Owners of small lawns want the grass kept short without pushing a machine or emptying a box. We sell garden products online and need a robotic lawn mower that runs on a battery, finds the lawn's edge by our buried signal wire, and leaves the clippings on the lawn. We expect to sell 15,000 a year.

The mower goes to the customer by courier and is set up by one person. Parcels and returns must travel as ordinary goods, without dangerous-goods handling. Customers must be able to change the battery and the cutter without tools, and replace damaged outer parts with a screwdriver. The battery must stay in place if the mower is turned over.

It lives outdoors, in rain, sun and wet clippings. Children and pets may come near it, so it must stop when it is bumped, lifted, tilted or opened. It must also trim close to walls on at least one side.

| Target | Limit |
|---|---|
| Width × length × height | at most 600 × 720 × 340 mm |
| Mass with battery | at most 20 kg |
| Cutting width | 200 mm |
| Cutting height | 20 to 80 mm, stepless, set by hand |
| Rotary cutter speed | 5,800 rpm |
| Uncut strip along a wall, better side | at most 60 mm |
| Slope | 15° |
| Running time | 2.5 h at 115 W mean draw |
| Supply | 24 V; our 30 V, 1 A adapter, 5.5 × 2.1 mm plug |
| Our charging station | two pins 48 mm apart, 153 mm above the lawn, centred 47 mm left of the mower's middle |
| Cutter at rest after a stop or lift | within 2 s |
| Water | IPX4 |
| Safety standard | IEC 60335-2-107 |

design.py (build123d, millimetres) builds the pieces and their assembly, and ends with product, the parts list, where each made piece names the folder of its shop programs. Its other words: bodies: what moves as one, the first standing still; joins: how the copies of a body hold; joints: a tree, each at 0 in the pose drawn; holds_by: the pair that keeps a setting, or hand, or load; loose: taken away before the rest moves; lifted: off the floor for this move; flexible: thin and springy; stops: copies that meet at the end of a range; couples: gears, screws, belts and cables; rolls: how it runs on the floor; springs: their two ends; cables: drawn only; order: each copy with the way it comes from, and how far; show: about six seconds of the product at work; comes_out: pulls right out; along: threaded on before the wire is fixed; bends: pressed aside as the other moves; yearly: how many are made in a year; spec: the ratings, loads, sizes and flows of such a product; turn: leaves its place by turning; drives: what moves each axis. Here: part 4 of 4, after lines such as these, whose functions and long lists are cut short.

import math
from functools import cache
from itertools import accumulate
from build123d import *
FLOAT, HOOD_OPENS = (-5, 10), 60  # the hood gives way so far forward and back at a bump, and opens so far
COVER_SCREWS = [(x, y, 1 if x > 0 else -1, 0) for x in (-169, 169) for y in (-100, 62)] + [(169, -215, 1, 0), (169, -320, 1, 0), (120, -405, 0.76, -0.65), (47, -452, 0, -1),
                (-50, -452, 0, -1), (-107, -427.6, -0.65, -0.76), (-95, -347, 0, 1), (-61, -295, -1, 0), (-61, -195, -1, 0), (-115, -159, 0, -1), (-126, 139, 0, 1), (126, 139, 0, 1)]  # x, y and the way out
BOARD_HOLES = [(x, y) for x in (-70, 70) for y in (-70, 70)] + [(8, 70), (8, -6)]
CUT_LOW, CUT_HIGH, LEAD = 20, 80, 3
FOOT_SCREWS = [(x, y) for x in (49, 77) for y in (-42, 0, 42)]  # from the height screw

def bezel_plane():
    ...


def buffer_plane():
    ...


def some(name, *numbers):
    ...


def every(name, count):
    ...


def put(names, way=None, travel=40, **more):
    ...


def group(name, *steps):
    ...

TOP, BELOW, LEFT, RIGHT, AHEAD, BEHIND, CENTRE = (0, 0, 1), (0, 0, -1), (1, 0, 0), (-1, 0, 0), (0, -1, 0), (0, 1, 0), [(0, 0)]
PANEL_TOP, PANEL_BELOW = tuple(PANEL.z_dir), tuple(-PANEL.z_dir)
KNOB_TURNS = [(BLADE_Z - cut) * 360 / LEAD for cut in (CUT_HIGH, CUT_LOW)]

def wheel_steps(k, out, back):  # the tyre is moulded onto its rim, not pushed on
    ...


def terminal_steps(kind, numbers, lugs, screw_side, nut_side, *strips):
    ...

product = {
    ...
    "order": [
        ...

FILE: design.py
        *terminal_steps("Terminal", (3, 4), (5, 6), BELOW, TOP, put(every("Nose contact", 2), BELOW, 70)), put("Nose buffer-1", tuple(buffer_plane().z_dir)),
        put("Caster bush-1", BELOW), put("Caster bush-2", TOP),
        group("barrel", put("Caster wheel shell-1"), put("Caster wheel shell-2", LEFT)),
        group("caster", put("Caster fork-1"), put("Caster stem-1", TOP), put("Lift magnet-1", TOP), put("@barrel", BELOW, 70), put("Caster axle-1", LEFT, 90), put("Caster axle clip-1", BELOW, 20)),
        put("@caster", BELOW, 100), put("Stem circlip-1", TOP),
        # The adjuster is built on the bench. The rods stand in the carrier's bores while their screws are tightened, first below and then above, so that they take its pitch.
        group("carrier", put("Motor carrier-1"), put(every("Blade motor sleeve", 4), BELOW), put("Height nut-1", BELOW, 80), put("Height screw-1", TOP, 70), put("Height screw clip-1", LEFT), put(every("Guide rod", 2), TOP, 70)),
        group("bridge", put("Guide bridge-1"), put("Height screw bush-2", BELOW)),
        group("adjuster", put("Guide foot-1"), put("Height screw bush-1", TOP), put("@carrier", TOP, 60), put(some("Rod screw", 1, 2), BELOW, 50), put("@bridge", TOP), put(some("Rod screw", 3, 4), TOP),
              put("Friction ring-1", TOP), put("Friction washer-1", TOP), put("Height knob-1", TOP), put(["Blade motor-1", "Blade motor shaft-1"], TOP, 150), put(every("Blade motor screw", 4), BELOW),
              put("Lead clip-1", TOP), put("Lead clip screw-1", TOP)),
        put("@adjuster", BELOW, 150), put(every("Foot screw", len(FOOT_SCREWS)), BELOW, 80),
        put("Deck-1", BELOW, 60), put(every("Deck screw", 4), BELOW, 60), put("Blade coupling-1", BELOW, 50), put("Coupling washer-1", BELOW), put("Coupling screw with thread lock-1", BELOW), put("Hub cushion-1", BELOW),
        put([*every("Wire pickup coil", 2), "Main board-1", "Sensor board-4"], TOP, 90), put([*every("Main board screw", len(BOARD_HOLES)), *some("Sensor board screw", 7, 8)], TOP, 90), put("Cover gasket-1", TOP),
        group("panel", put("Control panel-1"), put("Display window-1", PANEL_TOP), put(every("Rain electrode", 2), PANEL_TOP), put("Display-1", PANEL_BELOW), put(every("Display screw", 4), PANEL_BELOW),
              put(every("Keypad", 2), PANEL_BELOW), put(["Key board-1", "Stop key board-1"], PANEL_BELOW), put(every("Key board screw", 4), PANEL_BELOW)),
        group("cover", put("Cover-1"), *terminal_steps("Terminal", (1, 2), (3, 4), TOP, BELOW, put(every("Pack contact", 2), TOP, 70)),
              put(["Vent membrane-1", *every("Drain gasket", 2), *every("Sensor board", 3)], BELOW), put(every("Sensor board screw", 6), BELOW),
              put(["Fuse holder-1", "Charge socket-1", "Blade lead socket-1", *every("Hood post", 2), *every("Pack clip", 2), "Right pivot bracket-1", "Left pivot bracket-1"], TOP),
              put(["Charge socket nut-1", "Blade lead socket nut-1"], BELOW), put([*every("Bracket screw", 4), *every("Pack clip screw", 4), "Charge socket cap-1"], TOP),
              put("Panel gasket-1", PANEL_TOP), put("@panel", PANEL_TOP), put([*every("Panel screw", 4), *every("Panel front screw", 2)], PANEL_BELOW, 80)),
        put("@cover", TOP, 130), put(every("Cover screw", len(COVER_SCREWS)), TOP, 90), put("Blade lead plug-1", TOP),
        group("handle", put("Carry handle-1"), put("Handle magnet-1", BELOW)), put(every("Handle spring", 2), BELOW, 50), put("@handle", BELOW),
        put("Handle pin-1", RIGHT), put("Handle pin-2", LEFT), put(every("Handle pin clip", 2), BELOW, 20),
        *wheel_steps(1, RIGHT, LEFT), *wheel_steps(2, LEFT, RIGHT), put("Fuse-1", TOP), put("Fuse cap-1", TOP),
        group("hood", put("Hood-1"), put("Vent-1", BELOW, 200), put(every("Vent screw", 2), BELOW, 170), put(every("Hood magnet", 2), BELOW, 110), put("Nose bezel-1", tuple(bezel_plane().z_dir))),
        put("@hood", TOP, 200), put("Hood pin-3", RIGHT, 90), put("Hood pin-4", LEFT, 90), put(some("Hood pin clip", 3, 4), BEHIND, 70),
        put("Hood pin-1", RIGHT, 90), put("Hood pin-2", LEFT, 90), put(some("Hood pin clip", 1, 2), BEHIND),
        group("pack", put("Pack case-1"), *terminal_steps("Stud", (1, 2), (1, 2), BELOW, TOP), put(every("Battery block", 2), TOP, 110), put(every("Pack pad", 3), TOP, 90), put("Pack fuse-1", TOP, 70),
              put("Pack lid-1", TOP), put("Pack grip-1", TOP), put(every("Pack screw", 6), BELOW, 110)),
        put("@pack", TOP, 160),
        group("blade", put("Blade hub-1"), put("Blade-1", BELOW), put(every("Blade screw", 2), BELOW)), put("@blade", BELOW),
    ],
    "show": [
        {"move": {"hood.turn": 50}, "seconds": 1}, {"move": {"height knob": KNOB_TURNS[1]}, "seconds": 0.8}, {"move": {"height knob": KNOB_TURNS[0] / 2}, "seconds": 1}, {"move": {"hood.turn": 0}, "seconds": 0.8},
        {"move": {"roll": 600, "blade": 7200}, "seconds": 1.8, "steady": True}, {"move": {"hood.slide": FLOAT[1], "blade": 7920}, "seconds": 0.2, "steady": True},
        {"move": {"hood.slide": 0, "roll": 300, "caster.turn": 40, "blade": 11520}, "seconds": 1, "steady": True},
    ],
    "spec": {"size": [520, 640, 300], "grams": 18500, "volts": 24, "watts": 115, "run_hours": 2.5, "use": "outdoor, wet", "rpm": 5800,
             "work": [{"drive": "height knob", "by": "hand", "out": "cutting height", "travel": CUT_HIGH - CUT_LOW, "newtons": 20}]},
}
